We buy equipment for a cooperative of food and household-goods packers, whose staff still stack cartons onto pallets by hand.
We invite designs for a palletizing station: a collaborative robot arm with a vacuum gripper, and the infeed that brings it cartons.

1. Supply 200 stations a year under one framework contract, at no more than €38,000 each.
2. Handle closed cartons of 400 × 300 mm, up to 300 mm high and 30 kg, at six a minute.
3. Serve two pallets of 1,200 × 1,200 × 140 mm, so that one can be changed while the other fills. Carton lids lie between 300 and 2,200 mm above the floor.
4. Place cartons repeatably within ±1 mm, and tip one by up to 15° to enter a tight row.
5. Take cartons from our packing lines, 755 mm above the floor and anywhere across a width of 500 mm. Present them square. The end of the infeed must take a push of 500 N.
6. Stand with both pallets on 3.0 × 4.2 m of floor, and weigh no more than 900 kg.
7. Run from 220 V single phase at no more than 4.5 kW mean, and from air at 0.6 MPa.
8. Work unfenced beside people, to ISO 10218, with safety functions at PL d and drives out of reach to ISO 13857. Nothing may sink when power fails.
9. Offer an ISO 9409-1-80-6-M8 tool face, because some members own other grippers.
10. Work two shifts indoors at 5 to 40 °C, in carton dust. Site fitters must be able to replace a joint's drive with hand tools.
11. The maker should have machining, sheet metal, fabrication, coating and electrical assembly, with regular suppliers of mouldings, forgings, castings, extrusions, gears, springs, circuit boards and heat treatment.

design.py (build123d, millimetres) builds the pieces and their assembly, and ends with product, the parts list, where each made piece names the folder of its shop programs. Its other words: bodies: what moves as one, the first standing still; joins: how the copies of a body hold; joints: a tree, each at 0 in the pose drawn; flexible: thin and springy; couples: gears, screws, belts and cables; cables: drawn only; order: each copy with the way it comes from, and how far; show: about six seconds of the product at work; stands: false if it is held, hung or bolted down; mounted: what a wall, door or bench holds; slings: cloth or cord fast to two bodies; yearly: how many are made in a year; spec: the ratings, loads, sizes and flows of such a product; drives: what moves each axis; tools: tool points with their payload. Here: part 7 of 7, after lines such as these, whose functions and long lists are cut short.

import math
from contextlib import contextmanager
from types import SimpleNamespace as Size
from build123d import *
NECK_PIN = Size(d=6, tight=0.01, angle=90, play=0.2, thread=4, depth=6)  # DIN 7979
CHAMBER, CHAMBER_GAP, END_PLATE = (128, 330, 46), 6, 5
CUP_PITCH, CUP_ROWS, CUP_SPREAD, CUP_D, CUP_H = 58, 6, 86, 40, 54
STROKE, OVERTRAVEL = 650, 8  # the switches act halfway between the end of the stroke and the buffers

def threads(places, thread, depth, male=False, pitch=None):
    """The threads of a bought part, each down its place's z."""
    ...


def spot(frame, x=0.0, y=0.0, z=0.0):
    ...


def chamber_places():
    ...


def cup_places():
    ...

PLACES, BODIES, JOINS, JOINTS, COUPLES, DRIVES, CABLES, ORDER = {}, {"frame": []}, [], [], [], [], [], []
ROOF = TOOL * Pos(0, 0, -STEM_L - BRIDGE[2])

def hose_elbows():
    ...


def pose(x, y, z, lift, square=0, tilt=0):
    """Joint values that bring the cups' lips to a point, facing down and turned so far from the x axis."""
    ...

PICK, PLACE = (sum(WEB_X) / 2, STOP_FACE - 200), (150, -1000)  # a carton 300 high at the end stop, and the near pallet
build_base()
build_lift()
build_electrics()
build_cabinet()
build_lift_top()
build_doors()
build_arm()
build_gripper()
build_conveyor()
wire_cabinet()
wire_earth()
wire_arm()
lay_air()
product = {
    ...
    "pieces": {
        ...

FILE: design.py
        "Dowel 6x12": {"bought": "pull dowel 6 m6 x 12 with M4 extractor thread, hardened, DIN 7979", "material": "steel", "finish": "bright steel", "grams": 2,
            "threads": threads([Pos(0, 0, 12)], NECK_PIN.thread, NECK_PIN.depth)},
        "Dowel 6x16": {"bought": "pull dowel 6 m6 x 16 with M4 extractor thread, hardened, DIN 7979", "material": "steel", "finish": "bright steel", "grams": 2.9,
            "threads": threads([Pos(0, 0, 16)], NECK_PIN.thread, NECK_PIN.depth)},
        "Dowel 6x18": {"bought": "ISO2338 6x18"},
        "Dowel 8x16": {"bought": "ISO2338 8x16"},
        "Dowel 8x20": {"bought": "ISO2338 8x20"},
        "Nut M5": {"bought": "ISO4032 M5"},
        "Nut M6": {"bought": "ISO4032 M6"},
        "Nut M8": {"bought": "ISO4032 M8"},
        "Nut M12": {"bought": "ISO4032 M12"},
        "Nut M16": {"bought": "ISO4032 M16"},
    },
    "bodies": BODIES,
    "joins": JOINS,
    "joints": JOINTS,
    "couples": COUPLES,
    "drives": DRIVES,
    "tools": [{"on": "Bridge-1", "at": spot(ROOF, 0, 0, -CHAMBER[2] - CUP_H), "payload_kg": 30}],
    "slings": [["Bellows-1", "frame", "column"]],
    # 220 V, 25 A: plug, main switch, breaker with residual current trip, filter, terminals; from there the arm's supply, and through a branch breaker each the
    # Earth: the cord's core goes to a stud of its own on the deck; panel, cabinet, doors, end panel and conveyor each have a lead, and the motors a core in their cables.
    # 48 V: arm supply, 40 A fuse, two contactors in series, shunt regulator, terminals, one hybrid cable up the lift's loop to the plug in the foot, then from board to board
    #   in red and black silicone cores: 6 mm2 to the elbow, whose board has a 20 A fuse for the 2.5 mm2 beyond. The supply's 124 A opens either fuse within a second;
    #   the controller holds the arm's mean draw under 40 A. Each board drives its joint's motor by three orange PTFE leads
    #   (arm: 6 mm2, 32 A rated, 45 A peak; wrist: 1.5 mm2, 10 A rated, 18 A peak) and its 24 V brake, and reads both encoders at 5 V (grey leads).
    #   Every lead ends in a keyed plug, which a finger reaches with the cap off.
    # 24 V, 10 A: control supply, terminals; from there controller, touch screen, safety relay and fan. The controller feeds both lamps, the ejectors' valves and
    #   vacuum switches, the lift's two limit switches, and switches the conveyor's contactors.
    # Buses: CAN from the controller through all six boards, EtherCAT (green) to the servo drive, which feeds the lift's motor and both its brakes (orange) and encoder (green).
    # Stop lines: the arm's grey cable has five cores: CAN, ground, and two 48 V lines from the safety relay. One alone feeds the gate drivers, the other alone the brakes and logic,
    #   so a motor that generates can keep neither alive.
    # Stop: any of the three emergency stops, the guard socket (scanner or light curtain) or the controller's safety monitor trips the safety relay. The conveyor's contactors
    #   drop at once and the drives ramp down; after 0.5 s it opens the arm's contactors, both stop lines and the servo drive's safe torque off, and all brakes close.
    #   The belt sensor opens them without delay. Vacuum stays. The blue button resets it.
    # Release: while the button on the back is held, the relay feeds the brakes' line alone, and the joint chosen on the screen can be moved by hand, without drive power.
    # Air, 0.6 MPa: bulkhead fitting, regulator on the mast, up the lift's loop to the ejectors, whose spent air leaves by the slots in the box's back.
    #   Two vacuum hoses run in the conduit to the gripper's chambers; the corrugated conduit is drawn smooth and solid, and the loom without its ties
    "cables": CABLES,
    "order": ORDER,
    "stands": False,  # anchored to the floor through its feet
    "mounted": [copy for copy in BODIES["frame"] if copy.startswith(("Base foot", "Conveyor foot"))],
    "show": [
        {"move": {"infeed": 720, "aligner": 720, **pose(*PICK, 1250, 0)}, "seconds": 1.0},  # a carton runs in
        {"move": pose(*PICK, 1055, 0), "seconds": 0.6},  # grip
        {"move": pose(*PICK, 1600, 330), "seconds": 0.8},
        {"move": {"infeed": 1440, "aligner": 1440, **pose(*PLACE, 2100, STROKE, 90, 15)}, "seconds": 1.6},  # swing to the pallet, tipped to find the gap in the layer
        {"move": pose(*PLACE, 1940, STROKE, 90), "seconds": 0.6},  # set down
        {"move": dict.fromkeys(pose(*PICK, 1250, 0), 0), "seconds": 1.5}],
    "spec": {
        "grams": 735000,
        "volts": 220, "watts": 4500,
        "flows": [{"of": "air", "bar": 0.8, "in": spot(ROOF * chamber_places()[0] * cup_places()[0], 0, 0, -12), "out": spot(ROOF * hose_elbows()[0], 20, 0, 22), "bore": 4}],  # vacuum
        "loads": [{"on": "Chamber-1", "newtons": 150, "way": [0, 0, -1]}, {"on": "Chamber-2", "newtons": 150, "way": [0, 0, -1]}, {"on": "End stop-1", "newtons": 500, "way": [0, 1, 0]}],
        "mates": [["Tool flange-1", "PCD 80"]]},
}
